**Kick-off: extension kit for the toy robot**

Owners of our robot's main block soon run out of things to build. We need an extension kit of robot cubes and plug-on modules for children from five, sold in our web shop to parents and schools. Plan for 10,000 kits a year, €149 retail and a landed cost under €40.

The kit should let a child:
- show two letters or a face
- sense light, passing people and acceleration
- press a button and shine coloured light
- add a plain cube, make three cube-to-cube joints, and put one cube 250 mm away
- build with toy bricks on four faces
- add a small wheel that rolls freely, also through turns

The main block is fixed: a 46 mm cube. Each face has eight 4.8 mm holes at (±4, ±12) and (±12, ±4) mm from its centre. They are 8 mm deep, taper 0.6° a side, and have a 30° catch step 6.8 mm down. A 12.3 mm recess, 1.5 mm deep, holds a contact pad and four rings at 1 mm pitch: 5 V, ground, data, clock and turn sense, 1 A at most. New cubes need the same faces. Joined cubes must repeat every 48 mm, to stay on the brick grid.

Modules plug in without tools, with 20 N or less, and need at least 25 N to pull off. A joint must carry 0.3 kg sideways, 50 mm from the face. The button must work wherever it is pressed, with 5 N or less. EN 71-1 applies, including its 110 N push.

Packed, the kit must stay within 220 × 210 × 75 mm and 500 g for the cheap parcel rate. It must survive a 1 m drop in a plain mailer, and show at a glance that nothing is missing. Damage and "missing item" claims drive our returns.

We mould, print and assemble plastics ourselves. Our suppliers cover die casting, sheet metal, springs, packaging, rubber, textiles, electronics, and turned or headed parts.

# The design

## What hands, feet and parcels ask

The sideways load is 0.3 kg × 9.81 × 50 mm = 147 N·mm on a joint. The 110 N push can land on a button, window, sensor, contact face or wheel. Nothing in the kit is motor-driven; hands, springs or the rolling robot move everything.

## A joint that goes in easily and comes out hard

1. **Pegs with a catch.** Plain friction pegs resist equally both ways, so holding 25 N would take 25 N to insert, and the limit is 20 N. I use the catch step instead. Four hollow PC/ABS pegs, 4.7 mm across and 7.5 mm long, are slotted into two prongs each, with a small bead on each prong.

2. **Forces.** I estimate 29 N/mm per prong, for a PC/ABS grade as stiff as ABS, about 2.3 GPa. The bead bends it 0.07 mm at the hole's mouth and 0.14 mm at the narrower step. A 30° ramp with friction of 0.28 multiplies the spring force by 1.02.
   - In: 8 × 29 × 0.07 × 1.02 = 17 N.
   - Out: 8 × 29 × 0.14 × 1.02 = 33 N, less 3 N from the contact pins, leaves 30 N.
   - Seated, only 0.04 mm of bend remains, so the plastic is not held at full stress.
   - The tightest hole adds 0.05 mm of bend: 8 × 29 × 0.12 × 1.02 = 28 N to go in, which is too much. On the way out, 0.02 mm less bend already brings the hold down to 25 N. The bead needs an entry ramp gentler than 30° and a height to suit; neither is in the model yet.

3. **Sideways load.** A connector tips about its edge, 16 mm from centre, with pegs 28, 20, 12 and 4 mm away. At 7.5 N for the farthest peg, the joint holds 7.5/28 × (28² + 20² + 12² + 4²) = 360 N·mm.

4. **Eight angles.** On the electrical modules the pegs form a pinwheel. It fits every 90°, and again 53° on from each.

5. **Spring pins.** Leaf contacts would need their own press tool and could catch a fingernail. Bought gold-plated pins rated 1 A are pressed 0.9 mm of their 1.2 mm stroke. A cocked joint may lift one by 0.35 mm, which leaves 0.55 mm.

## Cubes with sockets all round

6. **Panels and corners.** Two half-shells would need slides for four faces of holes, and a slide from outside cannot form the steps behind them. I mould each face as a flat panel, whose core reaches the steps from behind. Eight corners close the frame. One corner tool makes 160,000 pieces a year in two colours, which serves the cost aim.

7. **Inside the cube.** Hole sleeves run 9 mm deep and would cross those of the next face, so they end in a mitre. Fingers behind the panel edges lock the socket panels into a box. A junction board slides between the sleeves and feeds each face through a five-wire lead.

8. **Display.** As a flat module it would use up a face; as one side of a cube it leaves five sockets. An LCD would put glass behind a window that must take 110 N. I use 192 LEDs, 16 columns by 12 rows. Two 5 × 7 letters need 11 columns. A black grid separates the dots, and an opal film makes them visible from the side. The board lies on ribs of the neighbouring panels, so a push does not rely on cement.

## Flat modules from one base

9. **Shared parts.** One peg base serves five modules and both cable ends. The light and motion sensors share a housing shape, as do the acceleration sensor and colour light. This saves moulds. Module bodies are 37.5 mm square, about as wide as the cube's flat, and 15 mm thick.

10. **Button.** A 3 N switch sits under a silicone buffer of 13 N/mm. The cap stops after 1.5 mm and the switch knob after 0.7 mm, so the buffer adds 0.8 × 13 = 10 N; with preload the switch bears about 12 N. Four legs take the rest of a hard push to the board, over ribs of the base.

## Joining, bricks, distance and rolling

11. **Connector.** 48 − 46 leaves 2 mm, so two 1 mm halves are welded round double-ended pins.

12. **Brick adapter.** One moulding has 16 studs in front and four pegs behind.

13. **Cable.** A straight lead would tangle in the box. Thirteen coils of 8 mm radius hold 13 × 2π × 8 = 650 mm of lead in 36 mm.

14. **Wheel.** A fixed wheel would scrub in turns. A 20 mm wheel trails 6 mm behind a swivel. Fork and wheel are acetal, which runs well on steel pins.

## A box that shows what is missing

15. Card dividers would leave sixteen odd shapes loose. A moulded foam insert gives every item its own pocket, with the cable's made of three joined ones. Most pockets are 0.8 mm undersize at the floor for grip, and 9.8 mm of foam lies below the cubes.

16. **Foam under the lid.** In a drop on the lid, 1 mm of card alone would lie over the items, and a plain mailer won't cushion them. A 6 mm foam sheet is glued under the lid, so it lifts with it and leaves the items in sight. The insert is 6 mm lower to make room, which keeps the carton 64 mm deep.

## Making

- **ABS, injection moulded:** corners, panels, housings, cap, hoods and light grid.
- **PC/ABS, injection moulded:** bases, connector halves, adapters and castor plate. In these five moulds, all with pegs, the cores of bores and slots draw first, so the prongs can bend inward as the beads strip.
- **Polycarbonate, moulded:** display and light windows.
- **Acetal, moulded:** fork and wheel.
- **Steel, cold headed and knurled:** swivel pin and axle.
- **Circuit boards:** FR4, etched and populated.
- **Die cut:** films, silicone buffer, the lid's foam sheet, carton tray and lid.
- **Foam, moulded:** insert.
- **Bought:** spring pins, inner plugs and sockets, switch, pyroelectric sensor with its spacer and dome, strain reliefs, crimp collars, wires and the coiled lead.

## Assembly and service

1. Stake a contact board into each socket panel, and the film, grid and board to the display window.
2. Plug all six 60 mm leads in while the faces lie open round the junction board. Close the box, cement it, and press the corners on along their diagonals.
3. Solder pins to the module boards, stake the boards to their bases, and add the fronts. Weld most housings. Cement the acceleration sensor, to spare its chip the ultrasound, and the colour light, to keep its cover unmarked.
4. Thread hood, strain relief and collar onto the cable, solder its five cores, then close its ends.
5. Put five double-ended pins into each connector's lower half and weld the upper half on. For the wheel, press the swivel pin through the fork into its plate, then the axle through the wheel.
6. Glue the foam sheet under the lid. Test every module on a main block and pack.

Cubes and modules are sealed. Service means swapping a whole item.

## Check against the brief

The model that follows has neither a twelfth socket face nor a fourth cube; both wait for the buyer's word. The bead's new shape, the costing, and the bite, tread and drop tests named below hold up its release.

| Target | Verdict |
|---|---|
| Landed cost under €40 | Not costed; shared moulds and bought pins serve it, but parts, assembly and freight must be priced before release |
| In 20 N, out 25 N | Missed in the tightest hole, with 28 N in; 17 and 30 N at nominal sizes. To be tested once the bead is reshaped |
| 0.3 kg at 50 mm | To be tested; 360 against 147 N·mm, from the same prong estimate |
| Same faces on new cubes | Missed on one of twelve, which is the display; met on the other eleven, with 4.8 mm holes 8 mm deep, steps at 6.8 mm, and a 12.3 × 1.5 mm recess with rings at 1 mm pitch. Question to the buyer: may the display take the place of one socket? |
| 48 mm repeat | Met, 46 + 2 mm |
| Two letters | Met, 16 × 12 dots |
| Light, people and acceleration sensing; coloured light | To be tested |
| Plain cube, three joints, four brick faces | Met in number, but three joints are missed in use: using all three connectors at once takes a fourth cube. Question to the buyer: do owners have one, or should we add it, at a cost in money, space and weight? The bricks' grip is to be tested |
| Wheel rolls freely, also through turns | To be tested; its load acts 6 mm from the swivel axis, outside the 3.5 mm radius of the bearing pad, so the pin's head rubs too. That friction must be worked out against the wheel's grip on the floor, which turns the fork |
| 250 mm distance | To be tested; 650 mm of lead, stretching force unknown |
| Button anywhere, 5 N | To be tested; 3 N at the centre, and a corner press moves the middle 1.1 mm, where about 0.95 closes it |
| 1 A | Contacts are rated 1 A; total draw to be tested |
| EN 71-1, 110 N | To be tested |
| 220 × 210 × 75 mm | Met by the carton, 192 × 186 × 64 mm; to be measured in its mailer |
| 500 g | To be weighed in its mailer; target 450 g without it |
| 1 m drop | To be tested; 6 mm of foam over the items, at least 9.8 mm below them, but only about 4 mm between the cable ends and the end wall |
| Nothing missing at a glance | Met once the lid is open, with a place for each of 16 items |

Weak spots, all still open:
- The peg slots are open, so nothing protects a prong that is bitten or trodden on. In ABS it could snap into a sharp bit, so the five pegged mouldings are of tougher PC/ABS; bite and tread tests must show that nothing breaks off.
- The contacts' thin gold has unproven life under the pins; a plugging test must settle its thickness.
- The turn-sense ring cannot tell the two sets of holes apart, and the display does not read it; its picture is turned in the app. How the acceleration sensor learns which set it sits in must be settled with the buyer.
- The sensor front is only 1.8 mm thick under its groove, beside a 12.6 mm hole. I would push-test it first.
- Only 6 mm of foam cushions a drop on the lid, and a plain mailer adds little. Drop tests must show that it is enough; a thicker sheet would need a deeper carton, within the 75 − 64 = 11 mm now left for the mailer. Thicker foam at the ends would need a longer one, within 210 − 186 = 24 mm.

design.py (build123d, millimetres) builds the pieces and their assembly, and ends with product, the parts list, where each made piece names the folder of its shop programs. Its other words: bodies: what moves as one, the first standing still; joins: how the copies of a body hold; joints: a tree, each at 0 in the pose drawn; stops: copies that meet at the end of a range; followers: pushed along until they touch; cables: drawn only; order: each copy with the way it comes from, and how far; show: about six seconds of the product at work; set: formed after fitting; limbs: a latch, tab or flap that bends as part of its piece; yearly: how many are made in a year; spec: the ratings, loads, sizes and flows of such a product; drives: what moves each axis. Part 1 of 2:

FILE: design.py
import math
from functools import cache
from itertools import combinations

from build123d import *


# Peg joint, the same on every face and module
BRICK_PITCH = 8  # toy brick standard
HOLE_NEAR, HOLE_FAR = BRICK_PITCH / 2, 1.5 * BRICK_PITCH
HOLE_D, HOLE_CHAMFER = 4.8, 0.45  # at its mouth, the pin hole of technical bricks
PEG_D, PEG_L, PEG_TIP = HOLE_D - 0.1, 7.5, 0.2  # peg and hole taper alike, so the shank is guided all along
PEG_SLOT_W, PEG_SLOT_L = 1.5, 4.8
PEG_BORE, PEG_ROOT_R = 2.75, 0.4
BEAD_R, BEAD_AT, BEAD_LAND = 1.6, 7, 0.1  # a crescent at the tip of each prong
BEAD_TURN = 15  # away from the face's centre, so that shrinkage helps the bead out of the mould
# The prongs, springs of 29 N/mm, are bent by CATCH on their way in; then their beads snap out behind a step and draw the module onto its seat.
# Four pegs go in with about 17 N, and hold about 30 N more than the pins push. Seated, the prongs keep only CATCH_PRELOAD, 10 MPa.
CATCH, CATCH_PRELOAD, CATCH_ANGLE = 0.14, 0.04, 30
CATCH_SLOPE = math.tan(math.radians(CATCH_ANGLE))
STEP_DEPTH, STEP_L = BEAD_AT - (CATCH - CATCH_PRELOAD) / CATCH_SLOPE, 0.4
HOLE_DEPTH, HOLE_FOOT = PEG_L + 0.5, 0.6
FLOOR_D, FLOOR_LEG_W = 3.2, 2  # a hole's floor hangs on two legs, beside which the mould reaches the step
HOLES = [(sx * u, sy * v) for u, v in ((HOLE_NEAR, HOLE_FAR), (HOLE_FAR, HOLE_NEAR)) for sx in (1, -1) for sy in (1, -1)]
PEGS = PolarLocations(math.hypot(HOLE_NEAR, HOLE_FAR), 4, math.degrees(math.atan2(HOLE_NEAR, HOLE_FAR))).local_locations

# Bus contacts, from the centre out: +5 V, ground, data, clock, turn sense
RECESS_D, RECESS_DEPTH = 12.3, 1.5
PAD_R, RING_PITCH, RING_GAP, RING_COUNT, COPPER_T = 1.8, 1, 0.25, 4, 0.035
RING_R = [PAD_R + (k + 0.5) * RING_PITCH + RING_GAP / 2 for k in range(RING_COUNT)]
PINS = [(0, 0), (0, RING_R[0]), (RING_R[1], 0), (-RING_R[2], 0), (0, 0.1 - RING_R[3])]
PIN_D, PIN_HOLE_D, PIN_FLANGE_D, PIN_FLANGE_T = 1, 1.1, 1.5, 0.6
PIN_WAY_D, PIN_FUNNEL_D = 1.4, 2.2  # a soldered pin stands up to 0.15 off its place
PLUNGER_D, PLUNGER_OUT, PIN_STROKE, PIN_SQUEEZE = 0.6, 1.3, 1.2, 0.9  # a joint that is cocked as far as its pegs allow lifts a pin by 0.35
PISTON_D, PISTON_L, PLUNGER_PLAY, PLUNGER_TIP, CRIMP_T = 0.82, 0.6, 0.04, 0.25, 0.15
PIN_REACH = RECESS_DEPTH + PIN_SQUEEZE
BOSS_D, BOSS_H, BOSS_EDGE = 11.4, 1, 0.6

# Mouldings
DRAFT, CORE_DRAFT, FIT, PLAY = 1, 0.6, 0.1, 0.2
SLOPE, CORE_SLOPE = math.tan(math.radians(DRAFT)), math.tan(math.radians(CORE_DRAFT))
LEAD_IN = 0.3
STUD_D, STUD_HEAD_D, STUD_HEAD_T = 1.5, 2.6, 0.6  # heat stakes
STUD_HOLE_D = STUD_D + PLAY
DIRECTOR_W, DIRECTOR_TIP, DIRECTOR_H = 0.5, 0.1, 0.4  # energy directors of the ultrasonic welds
MELT_H = (DIRECTOR_W + DIRECTOR_TIP) / 2 * DIRECTOR_H / FIT  # how far a director's melt fills the gap beside it
TROUGH_W, TROUGH_DEPTH = 1.2, 0.1  # takes a director's melt between flat faces

# Cubes
CUBE, FLAT, FLAT_R, FLAT_BLEND = 46, 38, 10, 2
CUBE_CORE = FLAT / 2 - FLAT_R
BEVEL_R = math.hypot(CUBE / 2 - CUBE_CORE, FLAT_R)
OPENING, OPENING_R, SEAM = 34, 8, 0.2
CORNER_WALL, LIP_T = 1.5, 1.2
PANEL_T, PANEL_EDGE, PANEL_LAP = 2.3, 0.2, 1
SLEEVE_D, SLEEVE_END = 6.8, HOLE_DEPTH + 1
RIB_T, RIB_GAP, FINGER_W, WEB_T = 1.4, 3, 3, 1.2  # ribs behind a panel's edges, whose fingers lock the panels into a box
CONTACT_W, CONTACT_R, CONTACT_T = 16.6, 2.5, 1.6
CONTACT_STUDS = [(sx * 5.9, sy * 5.9) for sx in (1, -1) for sy in (1, -1)]
CONTACT_STUD_D, CONTACT_HEAD_D, CONTACT_HEAD_T = 2, 3.4, 0.8  # they take a push on the rings
CONTACT_SOCKET_Y = 4.2
BOARD_T = 1
JUNCTION_W, JUNCTION_BODY, JUNCTION_EAR, JUNCTION_CUT = CUBE - 2 * (PANEL_T + PLAY), 32, 9.5, 5.5
JUNCTION_SOCKETS = [(12.1, -10.2, -90), (-12.1, 10.2, 90), (0, 12, 0)]  # x, y, turn

# Display
DOT_COLUMNS, COLUMN_PITCH, ROW_PITCH = 16, 1.9, 2.4
DOT_ROWS = 12
APERTURE_D, APERTURE_MOUTH_D, DIFFUSER_T = 1.2, 1.3, 0.25
GRID_W, GRID_R, GRID_T, LED_ROOM, LED_FIELD, LED_FIELD_R = 38, 10, 1, 1.1, 31.6, 2
DISPLAY_STUDS = [(16.9, 0), (0, 16.9), (-16.9, 0), (0, -16.9)]
DISPLAY_SOCKET_Y = 11
DISPLAY_DEPTH = PANEL_T + DIFFUSER_T + GRID_T + LED_ROOM + BOARD_T
RIB_DEPTH = DISPLAY_DEPTH  # the display board lies on the ribs of four panels

# Inner leads: JST SH, five ways at 1 mm
WAYS, WAY_PITCH, WIRE_D = 5, 1, 0.6
INNER_LEAD_L = 60  # both ends are plugged in while the face still lies 50 off its seat
LOOP_R, LOOP_LOW, CURL_R, CURL_QUARTERS, CURL_DRIFT = 2, 1.6, 4.5, 7, 1.7  # how the slack lies in the closed cube
SOCKET_L, SOCKET_W, SOCKET_H = 7, 2.9, 4.25
PLUG_L, PLUG_W, PLUG_IN, PLUG_TOP, PLUG_KEY, PLUG_GRIP = 5.6, 1.9, 3.2, 6.3, 0.35, 0.02

# Flat modules
MODULE_W, MODULE_R, MODULE_T = 37.5, 10, 15
RIM_W, RIM_H = 1.5, 0.9
WALL, FRONT_T, SKIRT_T, BASE_T = 1.8, 2.2, 1.1, 1.6
GROOVE_SQUARE, GROOVE_W, GROOVE_DEPTH, NECK_W, NECK_R = 32.5, 0.6, 0.4, 4.4, 0.4
LENS_D, LENS_Y, LENS_RING_D, LENS_PROUD, LENS_EDGE = 12.4, 8, 13.8, 0.2, 0.6
LENS_TUBE_D, LENS_WALL = 14.6, 1.2
DOME_R, DOME_WALL, FACET_ANGLE, FACET_RINGS = 6.9, 0.5, 20, 3
BOARD_W, BOARD_Z, POST_D, POST_PITCH = 32, 4.8, 2.6, 24
BEARER_T, BEARER_FROM, BEARER_TO = 1, 2.2, 7.5  # four ribs between the pins carry the board's middle
BOARD_TOP, SHOULDER_Z = BOARD_Z + BOARD_T, MODULE_T - FRONT_T
WINDOW_FOOT = BOARD_TOP + 0.5
PYRO_D, PYRO_FLANGE_D, PYRO_H, PYRO_WINDOW = 8.2, 9.2, 4.4, (4, 3)  # TO-5 can
PYRO_LEAD_D, PYRO_HOLE_D, PYRO_SPACER_T = 0.45, 0.7, 1.5
PYRO_LEADS = [(-2.54, 0), (0, 2.54), (2.54, 0)]  # TO-5
CAP_OPENING, CAP_PLAY, CROWN_D, CROWN_H = 32, 0.2, 25, 1.6
CAP_WALL, CAP_FLANGE_W, CAP_FLANGE_T, CAP_GUIDE = 1.5, 33.1, 1, 3
CAP_SHOULDER_Z = MODULE_T - CAP_GUIDE
SWITCH_W, SWITCH_H, SWITCH_BODY_H, SWITCH_KNOB_D, SWITCH_TRAVEL = 6, 5, 3.5, 3.5, 1  # 6 x 6 x 5 long-travel switch
CAP_PRELOAD, KNOB_IN = 0.3, 0.8  # the switch keeps the cap out
KNOB_Z, KNOB_STROKE = BOARD_TOP + SWITCH_H - CAP_PRELOAD, SWITCH_TRAVEL - CAP_PRELOAD
# The cap presses the switch through a rubber buffer of 13 N/mm. The switch closes after 0.95; at the cap's stop it bears 12 N, however hard the push.
BUFFER_D, BUFFER_H, BUFFER_GRIP, CUP_D, CUP_DEPTH = 4, 4, 0.1, 6, 1.5
# The stop's legs stand close round the switch: pressed at a corner, the cap still moves its middle by 1.1. Shorter legs over the stakes end that tipping.
CAP_STROKE, STOP_PITCH, STOP_D, CAP_TIP = 1.5, 8.4, 2.2, 2.2
SWITCH_SPAN, SWITCH_LEG_PITCH, SWITCH_LEG_W, SWITCH_LEG_T = 9, 4.5, 0.7, 0.3

# Accessories
LINK_W, LINK_R, LINK_EDGE = 34, 8, 0.8
LINK_T = (6 * BRICK_PITCH - CUBE) / 2  # each half; joined cubes stand on the brick grid
LINK_WELD_W, LINK_WELD_D, DOWEL_D = 31.4, 15, 2  # one weld along the rim and one round the pins
PIN_SEAT_D, PIN_SEAT_DEPTH = PIN_FLANGE_D + FIT, (PIN_FLANGE_T + FIT) / 2
ADAPTER_W, ADAPTER_R, ADAPTER_T, ADAPTER_CORE_D, ADAPTER_CORE_L = 4 * BRICK_PITCH - 0.2, 4, 2.4, 1.6, 3
ADAPTER_PEGS = [(x, y) for x, y in HOLES if abs(x) == HOLE_FAR]
NAIL_CHAMFER = 1
BRICK_STUD_D, BRICK_STUD_H = 4.88, 1.8  # toy brick standard: 4.8 and the clutch
HOOD_SKIRT, HOOD_H, HOOD_TOP, HOOD_TOP_R = 7.5, 17, 14, 4
RELIEF_NECK_D, RELIEF_D, RELIEF_TIP_D, RELIEF_L, RELIEF_FLANGE_T = 5.6, 7, 4, 8, 1.2
COLLAR_D, COLLAR_L = 6.5, 2  # wider than the hood's outlet
LEAD_END = HOOD_H - WALL - RELIEF_FLANGE_T - COLLAR_L
LEAD_D, COIL_R, COIL_PITCH, COIL_TURNS = 2.5, 8, 2.8, 13
LEAD_PADS, LEAD_HOLE_D = [(2.54 * (k - 2), 7) for k in range(WAYS)], 0.7
CASTOR_T, THRUST_D, THRUST_H, TRAIL = 2.8, 7, 0.7, 6
SWIVEL_L, SWIVEL_IN, SWIVEL_FLOAT = 7, 3.5, 0.3
YOKE_T, YOKE_RIM, YOKE_R = 2.4, 1, 2
FORK_T, FORK_GAP, FORK_FOOT, FORK_NOSE_R, AXLE_Z = 3, 10, (-4.5, 11), 4.5, 14.5
FORK_Z = CASTOR_T + THRUST_H
AXLE_D, AXLE_L, AXLE_TIP, AXLE_HEAD_D, AXLE_HEAD_T = 3, FORK_GAP + 2 * FORK_T, 0.3, 4.5, 1
AXLE_HOLE_D = AXLE_D - 0.02  # the knurl does the holding
WHEEL_D, WHEEL_W, WHEEL_WALL, WHEEL_EDGE, WHEEL_PLAY = 20, 9.4, 1.6, 1, 0.25

# Carton, drawn on its back: x across, y up its face, z toward the lid
CARTON_W, CARTON_H, CARTON_D, ROLL_W, LID_GAP = 192, 186, 64, 6, 0.5
CARD_T, FOLD_R, CARD_PLAY, EAR_L, TUCK_L = 1, 1, 0.5, 40, 30
FOLD = CARD_T + FOLD_R
LID_FOAM_T = 6  # for a drop on the lid, which a plain mailer won't cushion
INSERT_W, INSERT_H, INSERT_TOP = CARTON_W - 2 * ROLL_W - 0.4, CARTON_H - 4 * CARD_T - 0.4, CARTON_D - CARD_T - LID_FOAM_T - 0.2
POCKET_GRIP, POCKET_R = 0.8, 3
ROWS, COLUMNS = (63, 16.5, -26, -68), (-64.5, -21.5, 21.5, 64.5)
CUBE_POCKETS, ADAPTER_SLOTS = (-61, -10), (25, 42, 59, 76)
WELL_D, WELL_DEPTH = 20, 15  # for a finger
WELLS = [*[(x, y) for x in (-43, 0, 43) for y in (-5, -47)], (-35.5, 40), (33.5, ROWS[0]), (67.5, ROWS[0])]
CABLE_ENDS = (-76, 34)  # back faces of the two ends
HOOD_POCKET, COIL_TROUGH = 13, 25

GREEN_SET, YELLOW_SET = (0, 0, -31), (1, 0, 20)
LIGHT_SET, MOTION_SET, BUTTON_SET = (-139.5, -113.5, -21.5), (24.3, -134, 15.5), (127.6, 61, 33.5)
CARTON_SET = (-170, 40, 23.7)
LINK_SET = (4, 56, 14)

UP = (Align.CENTER, Align.CENTER, Align.MIN)
DOWN = (Align.CENTER, Align.CENTER, Align.MAX)


def level(z):
    return Plane.XY.offset(z)


def module_r(width):
    """Corner radius of an outline that runs parallel to a flat module's side."""
    return MODULE_R - (MODULE_W - width) / 2


def ball_r(across, high):
    return (across ** 2 / 4 + high ** 2) / (2 * high)


def radial(points):
    """Places whose x points away from the face's centre, as every peg's slot does."""
    return [Pos(x, y) * Rot(0, 0, math.degrees(math.atan2(y, x))) for x, y in points]


def hole_r(depth):
    return HOLE_D / 2 - depth * CORE_SLOPE


@cache
def peg_slot():
    """The room between a peg's prongs. The mould draws its core, and the bore's, before the beads are stripped."""
    with BuildPart() as slot:
        with BuildSketch(Plane.YZ):
            with BuildLine():
                end, flare = PEG_SLOT_L - PEG_SLOT_W / 2 - PEG_L, PEG_SLOT_L * CORE_SLOPE
                sides = Polyline((PEG_SLOT_W / 2, end), (PEG_SLOT_W / 2 + flare, -PEG_L), (-PEG_SLOT_W / 2 - flare, -PEG_L), (-PEG_SLOT_W / 2, end))
                ThreePointArc(sides @ 1, (0, PEG_SLOT_L - PEG_L), sides @ 0)
            make_face()
        extrude(amount=PEG_D, both=True)
    return slot.part


@cache
def peg():
    """Hollow slotted peg that hangs from z = 0; the beads of its two prongs catch behind the step of a hole."""
    root, lean = PEG_D / 2, PEG_L * CORE_SLOPE
    ramp, crest = PEG_L - BEAD_AT - BEAD_LAND, hole_r(STEP_DEPTH) + CATCH
    with BuildPart() as bead:
        with BuildSketch(Plane.XZ):
            Polygon((0, 2 * ramp - BEAD_AT), (0, -PEG_L), (BEAD_R - ramp * CATCH_SLOPE, -PEG_L), (BEAD_R, ramp - PEG_L),
                    (BEAD_R, -BEAD_AT), (BEAD_R - 2 * ramp * CATCH_SLOPE, 2 * ramp - BEAD_AT), align=None)
        revolve(axis=Axis.Z)
    with BuildPart() as part:
        with BuildSketch(Plane.XZ):
            with BuildLine():
                wall = Polyline((root + PEG_ROOT_R, 0), (0, 0), (0, -PEG_L), (root - lean - PEG_TIP, -PEG_L),
                                (root - lean, PEG_TIP - PEG_L), (root, -PEG_ROOT_R))
                RadiusArc(wall @ 1, wall @ 0, PEG_ROOT_R)
            make_face()
        revolve(axis=Axis.Z)
        with Locations(*[Rot(0, 0, side * (90 - BEAD_TURN)) * Pos(crest - BEAD_R, 0) for side in (1, -1)]):
            add(bead.part)
        Cone(PEG_BORE / 2, PEG_BORE / 2 - lean, PEG_L, align=DOWN, mode=Mode.SUBTRACT)
        add(peg_slot(), mode=Mode.SUBTRACT)
    return part.part


@cache
def pin_boss():
    """Hangs from z = 0 round the spring pins, and enters the contact recess."""
    with BuildPart() as boss:
        Cylinder(BOSS_D / 2, BOSS_H, align=DOWN)
        fillet(boss.edges().sort_by(Axis.Z)[0], BOSS_EDGE)
    return boss.part


@cache
def stake(grip, staked=True, d=STUD_D, head_d=STUD_HEAD_D, head_t=STUD_HEAD_T):
    """Stud that rises from z = 0 through a board, with its head formed or as moulded."""
    length = grip if staked else grip + head_t * (head_d / (d - 2 * grip * CORE_SLOPE)) ** 2
    with BuildPart() as part:
        Cone(d / 2, d / 2 - length * CORE_SLOPE, length, align=UP)
        if staked:
            with Locations((0, 0, grip)):
                Cylinder(head_d / 2, head_t, align=UP)
    return part.part


@cache
def ridge(width, radius, foot=DIRECTOR_W, tip=DIRECTOR_TIP, height=DIRECTOR_H):
    """Ridge that rises from z = 0 along a rounded square, or along a circle if the radius is half the width; an energy director unless it is sized otherwise."""
    with BuildPart() as part:
        for side, mode in ((1, Mode.ADD), (-1, Mode.SUBTRACT)):
            for z, across in ((0, side * foot), (height, side * tip)):
                with BuildSketch(level(z)):
                    if 2 * radius < width:
                        RectangleRounded(width + across, width + across, radius + across / 2)
                    else:
                        Circle(radius + across / 2)
            loft(ruled=True, mode=mode)
    return part.part


# ---------------------------------------------------------------- cubes

@cache
def cube_body(edge, bevel_r, blend=0):
    """Six flats, joined by convex bevels."""
    with BuildPart() as part:
        Box(*[2 * (CUBE_CORE + bevel_r)] * 3)
        fillet(part.edges(), bevel_r)
        Box(edge, edge, edge, mode=Mode.INTERSECT)
        if blend:
            fillet(part.faces().filter_by(GeomType.PLANE).edges(), blend)
    return part.part


def make_cube_corner():
    """One eighth of a cube's frame. It is pressed along its diagonal onto the box of panels, where its lips lap three flanges."""
    with BuildPart() as corner:
        add(cube_body(CUBE, BEVEL_R, FLAT_BLEND))
        with Locations((SEAM / 2,) * 3):
            Box(CUBE, CUBE, CUBE, align=Align.MIN, mode=Mode.INTERSECT)
        add(cube_body(CUBE - 2 * LIP_T, BEVEL_R - CORNER_WALL), mode=Mode.SUBTRACT)
        for face in (Plane.XY, Plane.YZ, Plane.ZX):
            with BuildSketch(face.offset(CUBE / 2 - 2 * LIP_T)):
                RectangleRounded(OPENING, OPENING, OPENING_R)
            extrude(amount=3 * LIP_T, mode=Mode.SUBTRACT)
    return corner.part


@cache
def panel_plate():
    """Plate that fills a cube's opening, outer face on z = 0, with its flange behind the corners."""
    with BuildPart() as plate:
        with BuildSketch(level(-LIP_T)):
            RectangleRounded(OPENING - 2 * FIT, OPENING - 2 * FIT, OPENING_R - FIT)
        extrude(amount=LIP_T)
        chamfer(plate.edges().group_by(Axis.Z)[-1], PANEL_EDGE)
        with BuildSketch(level(-LIP_T)):
            RectangleRounded(OPENING + 2 * PANEL_LAP, OPENING + 2 * PANEL_LAP, OPENING_R + PANEL_LAP)
        extrude(amount=LIP_T - PANEL_T, taper=DRAFT)
    return plate.part


@cache
def peg_hole():
    with BuildPart() as hole:
        with BuildSketch(Plane.XZ):
            foot = hole_r(HOLE_DEPTH - HOLE_FOOT)
            Polygon((0, 0), (0, -HOLE_DEPTH), (foot - HOLE_FOOT, -HOLE_DEPTH), (foot, HOLE_FOOT - HOLE_DEPTH),
                    (hole_r(HOLE_CHAMFER), -HOLE_CHAMFER), (HOLE_D / 2 + HOLE_CHAMFER, 0), align=None)
        revolve(axis=Axis.Z)
    return hole.part


@cache
def edge_ribs():
    """A fork and a tongue behind a panel's edge at +x; the next panel has them the other way round. Each panel bears squarely on the fingers of four others."""
    middle, length, lean = CUBE / 2 - RIB_DEPTH - RIB_T / 2, 3 * FINGER_W, 2 * (RIB_DEPTH - PANEL_T) * CORE_SLOPE
    centre = (RIB_GAP + length) / 2
    with BuildPart() as ribs:
        with BuildSketch(level(-PANEL_T)):
            with Locations((middle, centre), (middle, -centre)):
                Rectangle(RIB_T + lean, length + lean)
            with Locations((middle - RIB_T, HOLE_NEAR), (middle - RIB_T, -HOLE_NEAR)):  # webs to the sleeves
                Rectangle(RIB_T + FIT, WEB_T)
        extrude(amount=PANEL_T - RIB_DEPTH, taper=CORE_DRAFT)
        with Locations(*[(middle, y, -RIB_DEPTH) for y in (centre - FINGER_W, centre + FINGER_W, -centre)]):
            Box(RIB_T, FINGER_W - FIT / 2, RIB_T, align=DOWN)
        chamfer(ribs.edges().group_by(Axis.Z)[0].filter_by(Axis.X), LEAD_IN)
    return ribs.part


def make_socket_panel(staked=True):
    """Eight holes, each with a step for a peg's beads and a floor that keeps things out; their sleeves meet those of the next faces in a mitre."""
    step, outside = hole_r(STEP_DEPTH), SLEEVE_D / 2 + PLAY
    with BuildPart() as bead_room:
        with BuildSketch(Plane.XZ):
            Polygon((FLOOR_D / 2, STEP_L - STEP_DEPTH), (FLOOR_D / 2, -SLEEVE_END), (outside, -SLEEVE_END), (outside, -STEP_DEPTH - STEP_L),
                    (step + STEP_L * CATCH_SLOPE, -STEP_DEPTH - STEP_L), (step - STEP_L * CATCH_SLOPE, STEP_L - STEP_DEPTH), align=None)
        revolve(axis=Axis.Z)
        Box(2 * SLEEVE_D, FLOOR_LEG_W, SLEEVE_END, align=DOWN, mode=Mode.SUBTRACT)
    with BuildPart() as panel:
        with BuildSketch(level(-PANEL_T)):
            with Locations(*HOLES):
                Circle(SLEEVE_D / 2)
        extrude(amount=PANEL_T - SLEEVE_END, taper=CORE_DRAFT)
        with BuildSketch():
            Rectangle(CUBE - 2 * PLAY, CUBE - 2 * PLAY)
        extrude(amount=-CUBE / 4, taper=45, mode=Mode.INTERSECT)
        add(panel_plate())
        with PolarLocations(0, 4):
            add(edge_ribs())
        with Locations(*radial(HOLES)):
            add(peg_hole(), mode=Mode.SUBTRACT)
            add(bead_room.part, mode=Mode.SUBTRACT)
        CounterSinkHole(RECESS_D / 2, RECESS_D / 2 + HOLE_CHAMFER, counter_sink_angle=90)
        with BuildSketch(level(-RECESS_DEPTH)):  # seat of the contact board
            RectangleRounded(CONTACT_W + 2 * FIT, CONTACT_W + 2 * FIT, CONTACT_R)
        extrude(amount=RECESS_DEPTH - PANEL_T, taper=-DRAFT, mode=Mode.SUBTRACT)
        with Locations(*[Pos(x, y, -RECESS_DEPTH) * Rot(180, 0, 0) for x, y in CONTACT_STUDS]):
            add(stake(CONTACT_T, staked, CONTACT_STUD_D, CONTACT_HEAD_D, CONTACT_HEAD_T))
    return panel.part


def make_contact_board():
    with BuildPart() as board:
        with BuildSketch():
            RectangleRounded(CONTACT_W, CONTACT_W, CONTACT_R)
            with Locations(*CONTACT_STUDS):
                Circle((CONTACT_STUD_D + PLAY) / 2, mode=Mode.SUBTRACT)
        extrude(amount=CONTACT_T)
        with BuildSketch(level(CONTACT_T)):  # etched gaps between the pad, the rings and the outer ring's quarters
            for r in reversed(RING_R):
                Circle(r - (RING_PITCH - RING_GAP) / 2)
                Circle(r - (RING_PITCH + RING_GAP) / 2, mode=Mode.SUBTRACT)
            with PolarLocations(RING_R[-1], 4, 45):
                Rectangle(RING_PITCH, RING_GAP)
        extrude(amount=-COPPER_T, mode=Mode.SUBTRACT)
    return board.part


def make_junction_board():
    """Its ears slide between the paired sleeves of four panels; the bays clear their contact boards."""
    with BuildPart() as board:
        with BuildSketch() as outline:
            Rectangle(JUNCTION_W, JUNCTION_W)
            chamfer(outline.vertices(), JUNCTION_CUT)
            with PolarLocations(JUNCTION_BODY / 2, 4):
                RectangleRounded(JUNCTION_BODY, 2 * JUNCTION_EAR, 2, align=(Align.MIN, Align.CENTER), mode=Mode.SUBTRACT)
        extrude(amount=BOARD_T)
    return board.part


def make_display_window(staked=True):
    with BuildPart() as window:
        add(panel_plate())
        with Locations(*[Pos(x, y, -PANEL_T) * Rot(180, 0, 0) for x, y in DISPLAY_STUDS]):
            add(stake(DISPLAY_DEPTH - PANEL_T, staked))
    return window.part


def make_light_grid():
    """One aperture over each LED keeps the dots apart. The rim stands on the board, and holds the film in a recess under the window."""
    with BuildPart() as grid:
        with BuildSketch():
            RectangleRounded(GRID_W, GRID_W, GRID_R)
            with Locations(*DISPLAY_STUDS):
                Circle(STUD_HOLE_D / 2, mode=Mode.SUBTRACT)
        extrude(amount=LED_ROOM + GRID_T + DIFFUSER_T)
        for z, depth in ((0, LED_ROOM), (LED_ROOM + GRID_T, DIFFUSER_T)):
            with BuildSketch(level(z)):
                RectangleRounded(LED_FIELD, LED_FIELD, LED_FIELD_R)
            extrude(amount=depth, mode=Mode.SUBTRACT)
        with Locations((0, 0, LED_ROOM)), GridLocations(COLUMN_PITCH, ROW_PITCH, DOT_COLUMNS, DOT_ROWS):
            Cone(APERTURE_D / 2, APERTURE_MOUTH_D / 2, GRID_T, align=UP, mode=Mode.SUBTRACT)
    return grid.part


def make_display_film():
    """Opal film on the apertures' mouths: each lit dot glows on it, and is seen from the side too."""
    with BuildPart() as film:
        with BuildSketch():
            RectangleRounded(LED_FIELD - PLAY, LED_FIELD - PLAY, LED_FIELD_R)
        extrude(amount=DIFFUSER_T)
    return film.part


def make_display_board():
    with BuildPart() as board:
        with BuildSketch():
            RectangleRounded(GRID_W, GRID_W, GRID_R)
            with Locations(*DISPLAY_STUDS):
                Circle(STUD_HOLE_D / 2, mode=Mode.SUBTRACT)
        extrude(amount=BOARD_T)
    return board.part


@cache
def plug_section(less=0):
    with BuildSketch() as section:
        Rectangle(PLUG_L - less, PLUG_W - less)
        with Locations((0, PLUG_W / 4)):  # key
            Rectangle(PLUG_L + 2 * PLUG_KEY - less, 2 * PLUG_KEY - less)
    return section.sketch


def make_socket():
    with BuildPart() as socket:
        Box(SOCKET_L, SOCKET_W, SOCKET_H, align=UP)
        extrude(Pos(0, 0, SOCKET_H) * plug_section(PLUG_GRIP), -PLUG_IN, mode=Mode.SUBTRACT)
        with Locations((0, -SOCKET_W / 2)), GridLocations(WAY_PITCH, 0, WAYS, 1):  # solder tails
            Box(0.2, 1.4, 0.2, align=UP)
    return socket.part


def make_plug():
    """Drawn in its socket's frame."""
    with BuildPart() as plug:
        extrude(Pos(0, 0, SOCKET_H) * plug_section(), -PLUG_IN)
        with Locations((0, 0, SOCKET_H)):
            Box(SOCKET_L, SOCKET_W, PLUG_TOP - SOCKET_H, align=UP)
    return plug.part


# ---------------------------------------------------------------- flat modules: back face on z = 0

def make_peg_base(staked=True):
    width = MODULE_W - 2 * (SKIRT_T + FIT)
    with BuildPart() as base:
        with BuildSketch():
            RectangleRounded(width, width, module_r(width))
        extrude(amount=BASE_T)
        add(pin_boss())
        with Locations(*PEGS):
            add(peg())
        with BuildSketch(level(BASE_T)):
            with GridLocations(POST_PITCH, POST_PITCH, 2, 2):
                Circle(POST_D / 2)
            with PolarLocations((BEARER_FROM + BEARER_TO) / 2, 4, 45):
                Rectangle(BEARER_TO - BEARER_FROM, BEARER_T)
        extrude(amount=BOARD_Z - BASE_T, taper=CORE_DRAFT)
        with Locations((0, 0, BOARD_Z)), GridLocations(POST_PITCH, POST_PITCH, 2, 2):
            add(stake(BOARD_T, staked))
        with Locations(*[(x, y, BASE_T) for x, y in PINS]):
            CounterSinkHole(PIN_WAY_D / 2, PIN_FUNNEL_D / 2, counter_sink_angle=60)
    return base.part


@cache
def housing_shell(height, front_t=FRONT_T, welded=None):
    """Drafted side wall with the seat for the base, and a front with a chamfered rim if front_t is given.
    Before welding, the seat's ledge has an energy director; after it, its melt fills the gap round the base. A cemented shell has neither."""
    room, seat = MODULE_W - 2 * WALL, MODULE_W - 2 * SKIRT_T
    with BuildPart() as shell:
        with BuildSketch():
            RectangleRounded(MODULE_W, MODULE_W, MODULE_R)
        extrude(amount=height, taper=DRAFT)
        if front_t:
            front = shell.faces().sort_by(Axis.Z)[-1]
            chamfer(front.edges(), RIM_W, RIM_H, reference=front)
        with BuildSketch():
            RectangleRounded(room, room, module_r(room))
        extrude(amount=height - front_t, taper=DRAFT, mode=Mode.SUBTRACT)
        with BuildSketch():
            RectangleRounded(seat, seat, module_r(seat))
        extrude(amount=BASE_T, mode=Mode.SUBTRACT)
        chamfer(shell.faces().sort_by(Axis.Z)[0].inner_wires()[0].edges(), LEAD_IN)
        line, gap = (room + seat) / 2 - FIT, seat - FIT
        with Locations(Pos(0, 0, BASE_T) * Rot(180, 0, 0)):
            if welded:
                add(ridge(gap, module_r(gap), FIT, FIT, MELT_H))
            elif welded is not None:
                add(ridge(line, module_r(line)))
    return shell.part


def make_sensor_housing(welded=True):
    outer, inner = GROOVE_SQUARE + GROOVE_W, GROOVE_SQUARE - GROOVE_W
    with BuildSketch() as leaves:  # the two fields that the grooves leave standing
        RectangleRounded(inner, inner, module_r(inner))
        Rectangle(GROOVE_W, MODULE_W, mode=Mode.SUBTRACT)
        with Locations((0, LENS_Y)):
            Circle(LENS_RING_D / 2, mode=Mode.SUBTRACT)
            Rectangle(NECK_W, MODULE_W, align=(Align.CENTER, Align.MIN), mode=Mode.SUBTRACT)
        fillet(leaves.vertices().filter_by_position(Axis.X, -NECK_W, NECK_W).filter_by_position(Axis.Y, 0, MODULE_W), NECK_R)
    with BuildPart() as housing:
        add(housing_shell(MODULE_T, welded=welded))
        with BuildSketch(level(MODULE_T)):
            RectangleRounded(outer, outer, module_r(outer))
            add(leaves.sketch, mode=Mode.SUBTRACT)
        extrude(amount=-GROOVE_DEPTH, mode=Mode.SUBTRACT)
        with Locations((0, LENS_Y, MODULE_T)):
            Hole(LENS_D / 2 + FIT)
    return housing.part


def make_plain_housing():
    """Cemented onto its base: ultrasound would harm the gyroscope, and mark the light's translucent cover."""
    outer, inner = GROOVE_SQUARE + GROOVE_W, GROOVE_SQUARE - GROOVE_W
    with BuildPart() as housing:
        add(housing_shell(MODULE_T))
        with BuildSketch(level(MODULE_T)):
            RectangleRounded(outer, outer, module_r(outer))
            RectangleRounded(inner, inner, module_r(inner), mode=Mode.SUBTRACT)
        extrude(amount=-GROOVE_DEPTH, mode=Mode.SUBTRACT)
    return housing.part


def make_button_housing(welded=True):
    with BuildPart() as housing:
        add(housing_shell(MODULE_T, CAP_GUIDE, welded))
        with BuildSketch(level(MODULE_T)):
            RectangleRounded(CAP_OPENING, CAP_OPENING, module_r(CAP_OPENING))
        extrude(amount=-CAP_GUIDE, mode=Mode.SUBTRACT)
    return housing.part


def make_button_cap():
    width, crown_r = CAP_OPENING - 2 * CAP_PLAY, ball_r(CROWN_D, CROWN_H)
    room, foot, top = width - 2 * CAP_WALL, CAP_SHOULDER_Z - CAP_FLANGE_T, MODULE_T + CROWN_H
    with BuildPart() as crown:
        with Locations((0, 0, top - crown_r)):
            Sphere(crown_r)
        split(bisect_by=level(MODULE_T))
    with BuildPart() as cap:
        with BuildSketch(level(foot)):
            RectangleRounded(CAP_FLANGE_W, CAP_FLANGE_W, module_r(CAP_FLANGE_W))
        extrude(amount=CAP_FLANGE_T)
        with BuildSketch(level(CAP_SHOULDER_Z)):
            RectangleRounded(width, width, module_r(width))
        extrude(amount=CAP_GUIDE)
        chamfer(cap.edges().group_by(Axis.Z)[-1], PANEL_EDGE)
        add(crown.part)
        with BuildSketch(level(foot)):
            RectangleRounded(room, room, module_r(room))
        extrude(amount=MODULE_T - CAP_WALL - foot, taper=DRAFT, mode=Mode.SUBTRACT)
        with Locations((0, 0, -CAP_WALL)):
            add(crown.part, mode=Mode.SUBTRACT)
        with BuildSketch(level(top - CAP_WALL)):  # cup for the buffer
            Circle(CUP_D / 2)
        extrude(amount=KNOB_Z + BUFFER_H - CUP_DEPTH - top + CAP_WALL, taper=CORE_DRAFT)
        with Locations((0, 0, KNOB_Z + BUFFER_H)):
            Cylinder((BUFFER_D - BUFFER_GRIP) / 2, CUP_DEPTH, align=DOWN, mode=Mode.SUBTRACT)
        with BuildSketch(level(top - CAP_WALL)):  # legs that stop on the board, over the base's ribs
            with GridLocations(STOP_PITCH, STOP_PITCH, 2, 2):
                Circle(STOP_D / 2)
        extrude(amount=BOARD_TOP + CAP_STROKE - top + CAP_WALL, taper=CORE_DRAFT)
        with BuildSketch(level(MODULE_T - CAP_WALL)):  # legs that meet the stakes when the cap is tipped
            with GridLocations(POST_PITCH, POST_PITCH, 2, 2):
                Circle(STUD_HEAD_D / 2)
        extrude(amount=BOARD_TOP + STUD_HEAD_T + CAP_TIP - MODULE_T + CAP_WALL, taper=CORE_DRAFT)
    return cap.part


def make_button_buffer():
    with BuildPart() as buffer:
        Cylinder(BUFFER_D / 2, BUFFER_H, align=UP)
    return buffer.part


def make_light_window(welded=True):
    """Its shoulder is welded behind the housing's front, and its tube ends clear of the board, round the light-sensing chip."""
    shoulder, top = SHOULDER_Z, MODULE_T + LENS_PROUD
    lean = (shoulder - WINDOW_FOOT) * SLOPE
    tube, lens = LENS_TUBE_D / 2, LENS_D / 2
    with BuildPart() as window:
        with BuildSketch(Plane.XZ):
            with BuildLine():
                Polyline((0, top), (lens - LENS_EDGE, top), (lens, top - LENS_EDGE), (lens, shoulder), (tube, shoulder),
                         (tube + lean, WINDOW_FOOT), (tube + lean - LENS_WALL, WINDOW_FOOT), (tube - LENS_WALL, shoulder - LENS_WALL),
                         (lens - LENS_WALL, shoulder - LENS_WALL), (lens - LENS_WALL, top - CAP_WALL), (0, top - CAP_WALL), close=True)
            make_face()
        revolve(axis=Axis.Z)
        line, gap = lens + FIT + tube, LENS_D + FIT
        with Locations((0, 0, shoulder)):
            add(ridge(gap, gap / 2, FIT, FIT, MELT_H) if welded else ridge(line, line / 2))
    return window.part


def make_diffuser():
    with BuildPart() as film:
        Cylinder(LENS_TUBE_D / 2 - LENS_WALL - FIT, DIFFUSER_T, align=UP)
    return film.part


def make_motion_dome():
    """Bought Fresnel cap: 37 facets round the pyroelectric element. It is trapped between the board and the housing's front."""
    shoulder, foot = SHOULDER_Z, BOARD_TOP + PLAY
    centre = Vector(0, 0, MODULE_T - GROOVE_DEPTH - math.sqrt(DOME_R ** 2 - LENS_D ** 2 / 4))
    facets = [(0, 0)] + [(ring * FACET_ANGLE, 90 + 60 * k / ring) for ring in range(1, FACET_RINGS + 1) for k in range(6 * ring)]
    with BuildPart() as hollow:
        with Locations(centre):
            Sphere(DOME_R - DOME_WALL)
            Cylinder(LENS_D / 2 - DOME_WALL, 2 * DOME_R, align=UP, mode=Mode.INTERSECT)
    with BuildPart() as dome:
        with Locations((0, 0, shoulder)):
            Cylinder(LENS_D / 2, DOME_R, align=UP)
        for lean, turn in facets:
            normal = Vector(0, 0, 1).rotate(Axis.Y, lean).rotate(Axis.Z, turn)
            split(bisect_by=Plane(centre + normal * DOME_R, z_dir=normal), keep=Keep.BOTTOM)
        with Locations((0, 0, foot)):
            Cylinder(LENS_TUBE_D / 2, shoulder - foot, align=UP)
            Cylinder(LENS_TUBE_D / 2 - DOME_WALL, shoulder - foot - DOME_WALL, align=UP, mode=Mode.SUBTRACT)
        add(hollow.part, mode=Mode.SUBTRACT)
    return dome.part


def make_pyro_element():
    with BuildPart() as can:
        Cylinder(PYRO_FLANGE_D / 2, 0.4, align=UP)
        Cylinder(PYRO_D / 2, PYRO_H, align=UP)
        with Locations((0, 0, PYRO_H)):
            Box(*PYRO_WINDOW, 0.4, mode=Mode.SUBTRACT)
        with Locations(*PYRO_LEADS):
            Cylinder(PYRO_LEAD_D / 2, PYRO_SPACER_T + BOARD_T + 1, align=DOWN)
    return can.part


def make_pyro_spacer():
    with BuildPart() as spacer:
        Cylinder(PYRO_FLANGE_D / 2, PYRO_SPACER_T, align=UP)
        with Locations(*PYRO_LEADS):
            Hole(PYRO_HOLE_D / 2)
    return spacer.part


def make_module_board(holes=(), hole_d=0):
    with BuildPart() as board:
        with BuildSketch():
            RectangleRounded(BOARD_W, BOARD_W, module_r(BOARD_W))
            with GridLocations(POST_PITCH, POST_PITCH, 2, 2):
                Circle(STUD_HOLE_D / 2, mode=Mode.SUBTRACT)
            if holes:
                with Locations(*holes):
                    Circle(hole_d / 2, mode=Mode.SUBTRACT)
        extrude(amount=BOARD_T)
    return board.part


def make_motion_board():
    return make_module_board([(x, y + LENS_Y) for x, y in PYRO_LEADS], PYRO_HOLE_D)


def make_cable_board():
    return make_module_board(LEAD_PADS, LEAD_HOLE_D)


@cache
def pin_bore():
    """The room in a spring pin's barrel, whose crimped mouth lies on z = 0."""
    with BuildPart() as bore:
        Cylinder((PLUNGER_D + PLUNGER_PLAY) / 2, CRIMP_T, align=UP)
        with Locations((0, 0, CRIMP_T)):
            Cylinder((PISTON_D + PLUNGER_PLAY) / 2, PISTON_L + PIN_STROKE, align=UP)
    return bore.part


def make_pin_barrel():
    """Surface-mount spring pin, drawn in the module's frame."""
    mouth = PLUNGER_OUT - PIN_REACH
    with BuildPart() as barrel:
        with Locations((0, 0, BOARD_Z)):
            Cylinder(PIN_FLANGE_D / 2, PIN_FLANGE_T, align=DOWN)
            Cylinder(PIN_D / 2, BOARD_Z - mouth, align=DOWN)
        with Locations((0, 0, mouth)):
            add(pin_bore(), mode=Mode.SUBTRACT)
    return barrel.part


def make_pin_plunger():
    with BuildPart() as plunger:
        with Locations((0, 0, -PIN_REACH)):
            Cylinder(PLUNGER_D / 2, PLUNGER_OUT + CRIMP_T, align=UP)
        fillet(plunger.edges().sort_by(Axis.Z)[0], PLUNGER_TIP)
        with Locations((0, 0, PLUNGER_OUT + CRIMP_T - PIN_REACH)):
            Cylinder(PISTON_D / 2, PISTON_L, align=UP)
    return plunger.part


def make_switch_body():
    side, reach = SWITCH_W / 2, SWITCH_SPAN / 2
    with BuildPart() as body:
        Box(SWITCH_W, SWITCH_W, SWITCH_BODY_H, align=UP)
        with Locations((0, 0, SWITCH_BODY_H)):
            Cylinder(SWITCH_KNOB_D / 2 + FIT, 2 * (KNOB_IN + SWITCH_TRAVEL), mode=Mode.SUBTRACT)
        with GridLocations(side + reach, SWITCH_LEG_PITCH, 2, 2):
            Box(reach - side, SWITCH_LEG_W, SWITCH_LEG_T, align=UP)
    return body.part


def make_switch_knob():
    with BuildPart() as knob:
        with Locations((0, 0, SWITCH_H - CAP_PRELOAD)):
            Cylinder(SWITCH_KNOB_D / 2, SWITCH_H - SWITCH_BODY_H + KNOB_IN, align=DOWN)
        chamfer(knob.edges().sort_by(Axis.Z)[-1], 0.15)
    return knob.part


# ---------------------------------------------------------------- accessories

def make_connector_half(hand=1, welded=True):
    """Weld face on z = 0. The lower half (hand = 1) and the upper one differ in the hand of the pin holes.
    As moulded, the lower half has two energy directors, each in a trough that its melt fills."""
    with BuildPart() as half:
        with BuildSketch():
            RectangleRounded(LINK_W, LINK_W, LINK_R)
        extrude(amount=-LINK_T)
        fillet(half.edges().group_by(Axis.Z)[0], LINK_EDGE)
        with Locations((HOLE_FAR, -HOLE_NEAR), (-HOLE_FAR, HOLE_NEAR)):  # dowels, which enter the holes behind two pegs of the other half
            Cylinder(DOWEL_D / 2, LINK_T, align=UP)
        chamfer(half.edges().group_by(Axis.Z)[-1], LEAD_IN)
        with Locations((0, 0, -LINK_T)):
            add(pin_boss())
            with Locations(*PEGS):
                add(peg())
        with Locations((HOLE_FAR, HOLE_NEAR), (-HOLE_FAR, -HOLE_NEAR)):
            Hole((DOWEL_D + FIT) / 2)
        with Locations(*[(x, hand * y) for x, y in PINS]):
            CounterBoreHole(PIN_HOLE_D / 2, PIN_SEAT_D / 2, PIN_SEAT_DEPTH)
        if not welded:
            for line in ((LINK_WELD_W, LINK_R - (LINK_W - LINK_WELD_W) / 2), (LINK_WELD_D, LINK_WELD_D / 2)):
                with Locations((0, 0, -TROUGH_DEPTH)):
                    add(ridge(*line, TROUGH_W, TROUGH_W, TROUGH_DEPTH), mode=Mode.SUBTRACT)
                    add(ridge(*line))
    return half.part


def make_double_barrel():
    length = 2 * (LINK_T + PIN_REACH - PLUNGER_OUT)
    with BuildPart() as barrel:
        Cylinder(PIN_D / 2, length)
        Cylinder(PIN_FLANGE_D / 2, PIN_FLANGE_T)
        with Locations(Pos(0, 0, -length / 2), Pos(0, 0, length / 2) * Rot(180, 0, 0)):
            add(pin_bore(), mode=Mode.SUBTRACT)
    return barrel.part


def make_brick_adapter():
    with BuildPart() as adapter:
        with BuildSketch():
            RectangleRounded(ADAPTER_W, ADAPTER_W, ADAPTER_R)
        extrude(amount=ADAPTER_T)
        chamfer(adapter.edges().group_by(Axis.Z)[0], NAIL_CHAMFER)
        with Locations((0, 0, ADAPTER_T)), GridLocations(BRICK_PITCH, BRICK_PITCH, 4, 4):
            Cylinder(BRICK_STUD_D / 2, BRICK_STUD_H, align=UP)
        fillet(adapter.edges().group_by(Axis.Z)[-1], 0.2)
        with Locations(*radial(ADAPTER_PEGS)):
            add(peg())
        with GridLocations(BRICK_PITCH, BRICK_PITCH, 4, 4):
            Cone(ADAPTER_CORE_D / 2, ADAPTER_CORE_D / 2 - ADAPTER_CORE_L * SLOPE, ADAPTER_CORE_L, align=UP, mode=Mode.SUBTRACT)
    return adapter.part


def make_cable_hood(welded=True):
    shoulder = MODULE_W - 2 * HOOD_SKIRT * SLOPE
    with BuildPart() as hood:
        add(housing_shell(HOOD_SKIRT, 0, welded))
        for less, mode in ((0, Mode.ADD), (WALL, Mode.SUBTRACT)):
            with BuildSketch(level(HOOD_SKIRT)):
                RectangleRounded(shoulder - 2 * less, shoulder - 2 * less, module_r(shoulder) - less)
            with BuildSketch(level(HOOD_H - less)):
                RectangleRounded(HOOD_TOP - less, HOOD_TOP - less, HOOD_TOP_R - less / 2)
            loft(ruled=True, mode=mode)
        Hole(RELIEF_NECK_D / 2)
    return hood.part


def make_strain_relief():
    with BuildPart() as relief:
        with Locations((0, 0, HOOD_H)):
            Cone(RELIEF_D / 2, RELIEF_TIP_D / 2, RELIEF_L, align=UP)
            Cylinder(RELIEF_NECK_D / 2, WALL, align=DOWN)
        with Locations((0, 0, HOOD_H - WALL)):
            Cylinder(RELIEF_D / 2 + 1, RELIEF_FLANGE_T, align=DOWN)
        with Locations((0, 0, HOOD_H + RELIEF_L)):
            Hole(LEAD_D / 2)
    return relief.part


def make_lead_collar():
    """Crimped on the lead behind the strain relief, it keeps a pull off the solder joints."""
    with BuildPart() as collar:
        Cylinder(COLLAR_D / 2, COLLAR_L, align=UP)
        Hole(LEAD_D / 2)
    return collar.part


def make_castor_plate():
    """The fork turns on the pad in its middle; the swivel pin is pressed to the floor of the hole, which sets the fork's float."""
    with BuildPart() as plate:
        with BuildSketch():
            RectangleRounded(LINK_W, LINK_W, LINK_R)
        extrude(amount=CASTOR_T)
        fillet(plate.edges().group_by(Axis.Z)[-1], LINK_EDGE)
        with Locations((0, 0, -BOSS_H)):
            Cylinder(THRUST_D / 2, BOSS_H + FORK_Z, align=UP)
        with Locations(*PEGS):
            add(peg())
        with Locations((0, 0, FORK_Z)):
            CounterSinkHole(AXLE_HOLE_D / 2, AXLE_HOLE_D / 2 + LEAD_IN, SWIVEL_IN, 90)
    return plate.part


def make_wheel_fork():
    """It swivels about z, and the wheel trails toward +x. Under a hard push the yoke lands on the plate and spares the pin."""
    heel, toe = FORK_FOOT
    with BuildPart() as cheeks:
        with BuildSketch(Plane.XZ):
            with BuildLine():
                nose = CenterArc((TRAIL, AXLE_Z), FORK_NOSE_R, 3, 152)
                Polyline(nose @ 1, (heel, YOKE_T), (toe, YOKE_T), nose @ 0)
            make_face()
        extrude(amount=FORK_GAP, both=True)
        with BuildSketch(Plane.YZ):  # each cheek thins toward its nose
            with Locations(*[(side * AXLE_L / 2 - side * FORK_T / 2, YOKE_T) for side in (1, -1)]):
                Trapezoid(FORK_T + 2 * CORE_SLOPE * (AXLE_Z - YOKE_T), AXLE_Z + FORK_NOSE_R, 90 - CORE_DRAFT, align=(Align.CENTER, Align.MIN))
        extrude(amount=toe - heel, both=True, mode=Mode.INTERSECT)
    with BuildPart() as fork:
        with BuildSketch():
            with Locations(((heel + toe) / 2, 0)):
                RectangleRounded(toe - heel + 2 * YOKE_RIM, AXLE_L + 2 * YOKE_RIM, YOKE_R)
        extrude(amount=YOKE_T)
        Cylinder(THRUST_D / 2, SWIVEL_L - SWIVEL_IN - SWIVEL_FLOAT, align=UP)
        Hole((AXLE_D + WHEEL_PLAY) / 2)
        add(cheeks.part)
        with Locations(Pos(TRAIL, 0, AXLE_Z) * Rot(90, 0, 0)):
            Hole(AXLE_HOLE_D / 2)
    return fork.part


def make_wheel():
    bore, tread = (AXLE_D + WHEEL_PLAY) / 2, WHEEL_D / 2
    side, web, lean = WHEEL_W / 2, WHEEL_WALL / 2, WHEEL_W / 2 * SLOPE
    with BuildPart() as wheel:
        with BuildSketch(Plane.XZ) as profile:
            with BuildLine():
                Polyline((bore, 0), (bore, side), (bore + WHEEL_WALL, side), (bore + WHEEL_WALL + lean, web), (tread - WHEEL_WALL - 2 * lean, web),
                         (tread - WHEEL_WALL - lean, side - WHEEL_PLAY), (tread - lean, side - WHEEL_PLAY), (tread, 0), close=True)
            make_face()
            fillet(profile.vertices().sort_by(Axis.X)[-2], WHEEL_EDGE)
            mirror(about=Plane.XZ)
        revolve(axis=Axis.Z)
    return wheel.part


def headed_pin(length):
    with BuildPart() as pin:
        Cylinder(AXLE_D / 2, length, align=UP)
        with Locations((0, 0, length)):
            Cylinder(AXLE_HEAD_D / 2, AXLE_HEAD_T, align=UP)
        rims = pin.edges().filter_by(GeomType.CIRCLE).sort_by(Axis.Z)
        chamfer([rims[0], rims[-1]], AXLE_TIP)
    return pin.part


def make_axle():
    """Knurled to 3.2 under its head, where it bites into one cheek."""
    return headed_pin(AXLE_L)


def make_swivel_pin():
    """Knurled to 3.2 at its tip, which passes the fork's greased bore and bites into the plate."""
    return headed_pin(SWIVEL_L)

# ---------------------------------------------------------------- carton

def folded(plane, *corners):
    """Section of card along a line of square folds."""
    with BuildSketch(plane) as section:
        with BuildLine() as line:
            FilletPolyline(*corners, radius=FOLD_R + CARD_T / 2)
        trace(line.line, CARD_T)
    return section.sketch


TRAY_X, ROLL_X = (CARTON_W - CARD_T) / 2, CARTON_W / 2 - ROLL_W + CARD_T / 2  # middles of the outer and the inner side wall
TRAY_TOP, TRAY_FOOT = CARTON_H / 2 - 1.5 * CARD_T, -(CARTON_H - CARD_T) / 2  # middles of the end walls
EAR_X, END_WALL_Z = TRAY_X - CARD_T - CARD_PLAY, CARTON_D - FOLD - CARD_PLAY
INNER_WALL_Z, EAR_Z = CARD_T + CARD_PLAY, FOLD + CARD_T
LID_W = CARTON_W - 2 * (ROLL_W + LID_GAP)


def make_carton_tray():
    """The side walls roll over the ears of the end walls and lock them."""
    middle, front, bend = CARD_T / 2, CARTON_D - CARD_T / 2, FOLD - CARD_T / 2
    with BuildPart() as tray:
        sides = folded(Plane.XZ, (-ROLL_X, INNER_WALL_Z), (-ROLL_X, front), (-TRAY_X, front), (-TRAY_X, middle),
                       (TRAY_X, middle), (TRAY_X, front), (ROLL_X, front), (ROLL_X, INNER_WALL_Z))
        extrude(sides, CARTON_H / 2, both=True)
        for y, way in ((TRAY_TOP, 1), (TRAY_FOOT, -1)):
            beyond = (Align.CENTER, Align.MIN if way > 0 else Align.MAX, Align.MIN)
            with Locations((0, y - way * bend, 0)):  # corner reliefs
                Box(CARTON_W, CARTON_H, EAR_Z, align=beyond, mode=Mode.SUBTRACT)
                Box(2 * (ROLL_X + CARD_T), CARTON_H, CARTON_D - FOLD, align=beyond, mode=Mode.SUBTRACT)
            wall = folded(Plane.YZ, (y - way * 2 * FOLD, middle), (y, middle), (y, END_WALL_Z))
            extrude(wall, EAR_X - bend, both=True)
            ears = folded(level(EAR_Z), (-EAR_X, y - way * EAR_L), (-EAR_X, y), (EAR_X, y), (EAR_X, y - way * EAR_L))
            extrude(ears, END_WALL_Z - EAR_Z, dir=(0, 0, 1))
    return tray.part


LID_TOP, LID_FOOT, LID_BACK = TRAY_TOP + CARD_T, TRAY_FOOT + CARD_T, FOLD


def make_carton_lid():
    # A piece of its own, glued onto the top wall
    front = CARTON_D - CARD_T / 2
    with BuildPart() as lid:
        section = folded(Plane.YZ, (LID_TOP, LID_BACK), (LID_TOP, front), (LID_FOOT, front), (LID_FOOT, CARTON_D - TUCK_L))
        extrude(section, LID_W / 2, both=True)
    return lid.part


def make_lid_foam():
    """Glued under the lid, clear of its folds; it lifts with the lid and leaves the items in sight."""
    with BuildPart() as sheet:
        with BuildSketch(level(CARTON_D - CARD_T)):
            Rectangle(LID_W - 2 * FOLD, INSERT_H - 2 * FOLD)
        extrude(amount=-LID_FOAM_T)
    return sheet.part


ADAPTER_H, FLAT_H = PEG_L + ADAPTER_T + BRICK_STUD_H, PEG_L + MODULE_T
LINK_H, WHEEL_H = 2 * (PEG_L + LINK_T), PEG_L + FORK_Z + AXLE_Z + WHEEL_D / 2
POCKETS = [  # x, y, length, width, depth
    *[(x, ROWS[0], CUBE, CUBE, CUBE) for x in CUBE_POCKETS],
    *[(x, ROWS[0], ADAPTER_H, ADAPTER_W, ADAPTER_W) for x in ADAPTER_SLOTS],
    *[(x, ROWS[1], MODULE_W, MODULE_W, FLAT_H + more) for x, more in zip(COLUMNS, (LENS_PROUD, DOME_R / 2, CROWN_H, 0))],
    (COLUMNS[0], ROWS[2], MODULE_W, MODULE_W, FLAT_H),
    *[(x, ROWS[2], LINK_W, LINK_W, LINK_H) for x in COLUMNS[1:]],
    *[(x + s * (HOOD_POCKET - PEG_L) / 2, ROWS[3], HOOD_POCKET + PEG_L + POCKET_GRIP, MODULE_W, MODULE_W) for x, s in zip(CABLE_ENDS, (1, -1))],
    (sum(CABLE_ENDS) / 2, ROWS[3], CABLE_ENDS[1] - CABLE_ENDS[0], COIL_TROUGH, MODULE_W),
    (COLUMNS[3], ROWS[3], LINK_W, LINK_W, WHEEL_H),
]


def make_insert():
    with BuildPart() as insert:
        with BuildSketch(level(CARD_T)):
            RectangleRounded(INSERT_W, INSERT_H, POCKET_R)
        extrude(amount=INSERT_TOP - CARD_T, taper=CORE_DRAFT)
        for x, y, length, width, depth in POCKETS:
            with BuildSketch(level(INSERT_TOP - depth)):
                with Locations((x, y)):
                    RectangleRounded(length - POCKET_GRIP, width - POCKET_GRIP, POCKET_R)
            extrude(amount=depth, taper=-CORE_DRAFT, mode=Mode.SUBTRACT)
        with Locations(*[(x, y, INSERT_TOP) for x, y in WELLS]):
            Cone(WELL_D / 2 - WELL_DEPTH * SLOPE, WELL_D / 2, WELL_DEPTH, align=DOWN, mode=Mode.SUBTRACT)
    return insert.part


# ---------------------------------------------------------------- places

def set_out(x, y, turn):
    return Pos(x, y, 0) * Rot(0, 0, turn)


ON_EDGE, OVER = Rot(90, 0, 0), Rot(180, 0, 0)
HALF_TURN = Location((0, 0, 0), (1, 1, 0), 180)  # takes a cube's upper half into its lower one
GREEN = set_out(*GREEN_SET) * Pos(0, 0, CUBE / 2)
YELLOW = set_out(*YELLOW_SET) * Pos(0, 0, 1.5 * CUBE) * ON_EDGE
UPRIGHT = Pos(0, MODULE_T, 0) * Rot(90 + DRAFT, 0, 0) * Pos(0, MODULE_W / 2, 0)
LIGHT, MOTION = set_out(*LIGHT_SET) * UPRIGHT, set_out(*MOTION_SET) * UPRIGHT
BUTTON = set_out(*BUTTON_SET) * Pos(0, 0, PEG_L)
CARTON = set_out(*CARTON_SET) * Pos(CARTON_W / 2, CARTON_D, CARTON_H / 2) * ON_EDGE
ACCEL = CARTON * Pos(COLUMNS[3], ROWS[1], INSERT_TOP - MODULE_T)
COLOUR = CARTON * Pos(COLUMNS[0], ROWS[2], INSERT_TOP - MODULE_T)
ENDS = [CARTON * Pos(x, ROWS[3], INSERT_TOP - MODULE_W / 2) * Rot(0, turn, 0) for x, turn in zip(CABLE_ENDS, (90, -90))]
LINKS = [set_out(*LINK_SET) * Pos(0, 0, LINK_H / 2), *[CARTON * Pos(x, ROWS[2], INSERT_TOP - LINK_H / 2) for x in COLUMNS[2:]]]
ADAPTERS = [CARTON * Pos(x + PEG_L - ADAPTER_H / 2, ROWS[0], INSERT_TOP - ADAPTER_W / 2) * Rot(0, 90, 0) for x in ADAPTER_SLOTS]
CASTOR = CARTON * Pos(COLUMNS[3], ROWS[3], INSERT_TOP - WHEEL_H + PEG_L)
FORK = CASTOR * Pos(0, 0, FORK_Z) * Rot(0, 0, 45)
HUB = FORK * Pos(TRAIL, 0, AXLE_Z) * ON_EDGE
MODULES = [LIGHT, MOTION, BUTTON, ACCEL, COLOUR, *ENDS]

HALVES = (Location(), HALF_TURN)
CORNERS = [half * Rot(0, 0, 90 * k) for half in HALVES for k in range(4)]
FACES = [half * Plane((0, 0, 0), x_dir=across, z_dir=out).offset(CUBE / 2).location
         for half in HALVES for across, out in (((0, 1, 0), (1, 0, 0)), ((0, -1, 0), (-1, 0, 0)), ((-1, 0, 0), (0, 0, 1)))]
TOP_FACE, BOTTOM_FACE, SIDE_FACES = 2, 5, (0, 1, 3, 4)
SCREEN = YELLOW * FACES[TOP_FACE]
GREEN_FACES = [GREEN * face for face in FACES]
YELLOW_FACES = [YELLOW * face for k, face in enumerate(FACES) if k != TOP_FACE]
CONTACT_AT, DISPLAY_AT = Pos(0, 0, -RECESS_DEPTH - CONTACT_T), Pos(0, 0, -DISPLAY_DEPTH)
FACE_SOCKET = CONTACT_AT * Pos(0, CONTACT_SOCKET_Y, 0) * Rot(0, 180, 0)
SCREEN_SOCKET = DISPLAY_AT * Pos(0, DISPLAY_SOCKET_Y, 0) * Rot(0, 180, 0)
INNER_SOCKETS = [half * Pos(x, y, BOARD_T / 2) * Rot(0, 0, turn) for half in HALVES for x, y, turn in JUNCTION_SOCKETS]
SOCKETS = [*[face * FACE_SOCKET for face in GREEN_FACES + YELLOW_FACES], SCREEN * SCREEN_SOCKET,
           *[cube * socket for cube in (GREEN, YELLOW) for socket in INNER_SOCKETS]]
BOARD_AT, ON_BOARD, LENS_AT = Pos(0, 0, BOARD_Z), Pos(0, 0, BOARD_TOP), Pos(0, LENS_Y, 0)

if __name__ == "__main__":
    corner, panel, contact, junction = make_cube_corner(), make_socket_panel(), make_contact_board(), make_junction_board()
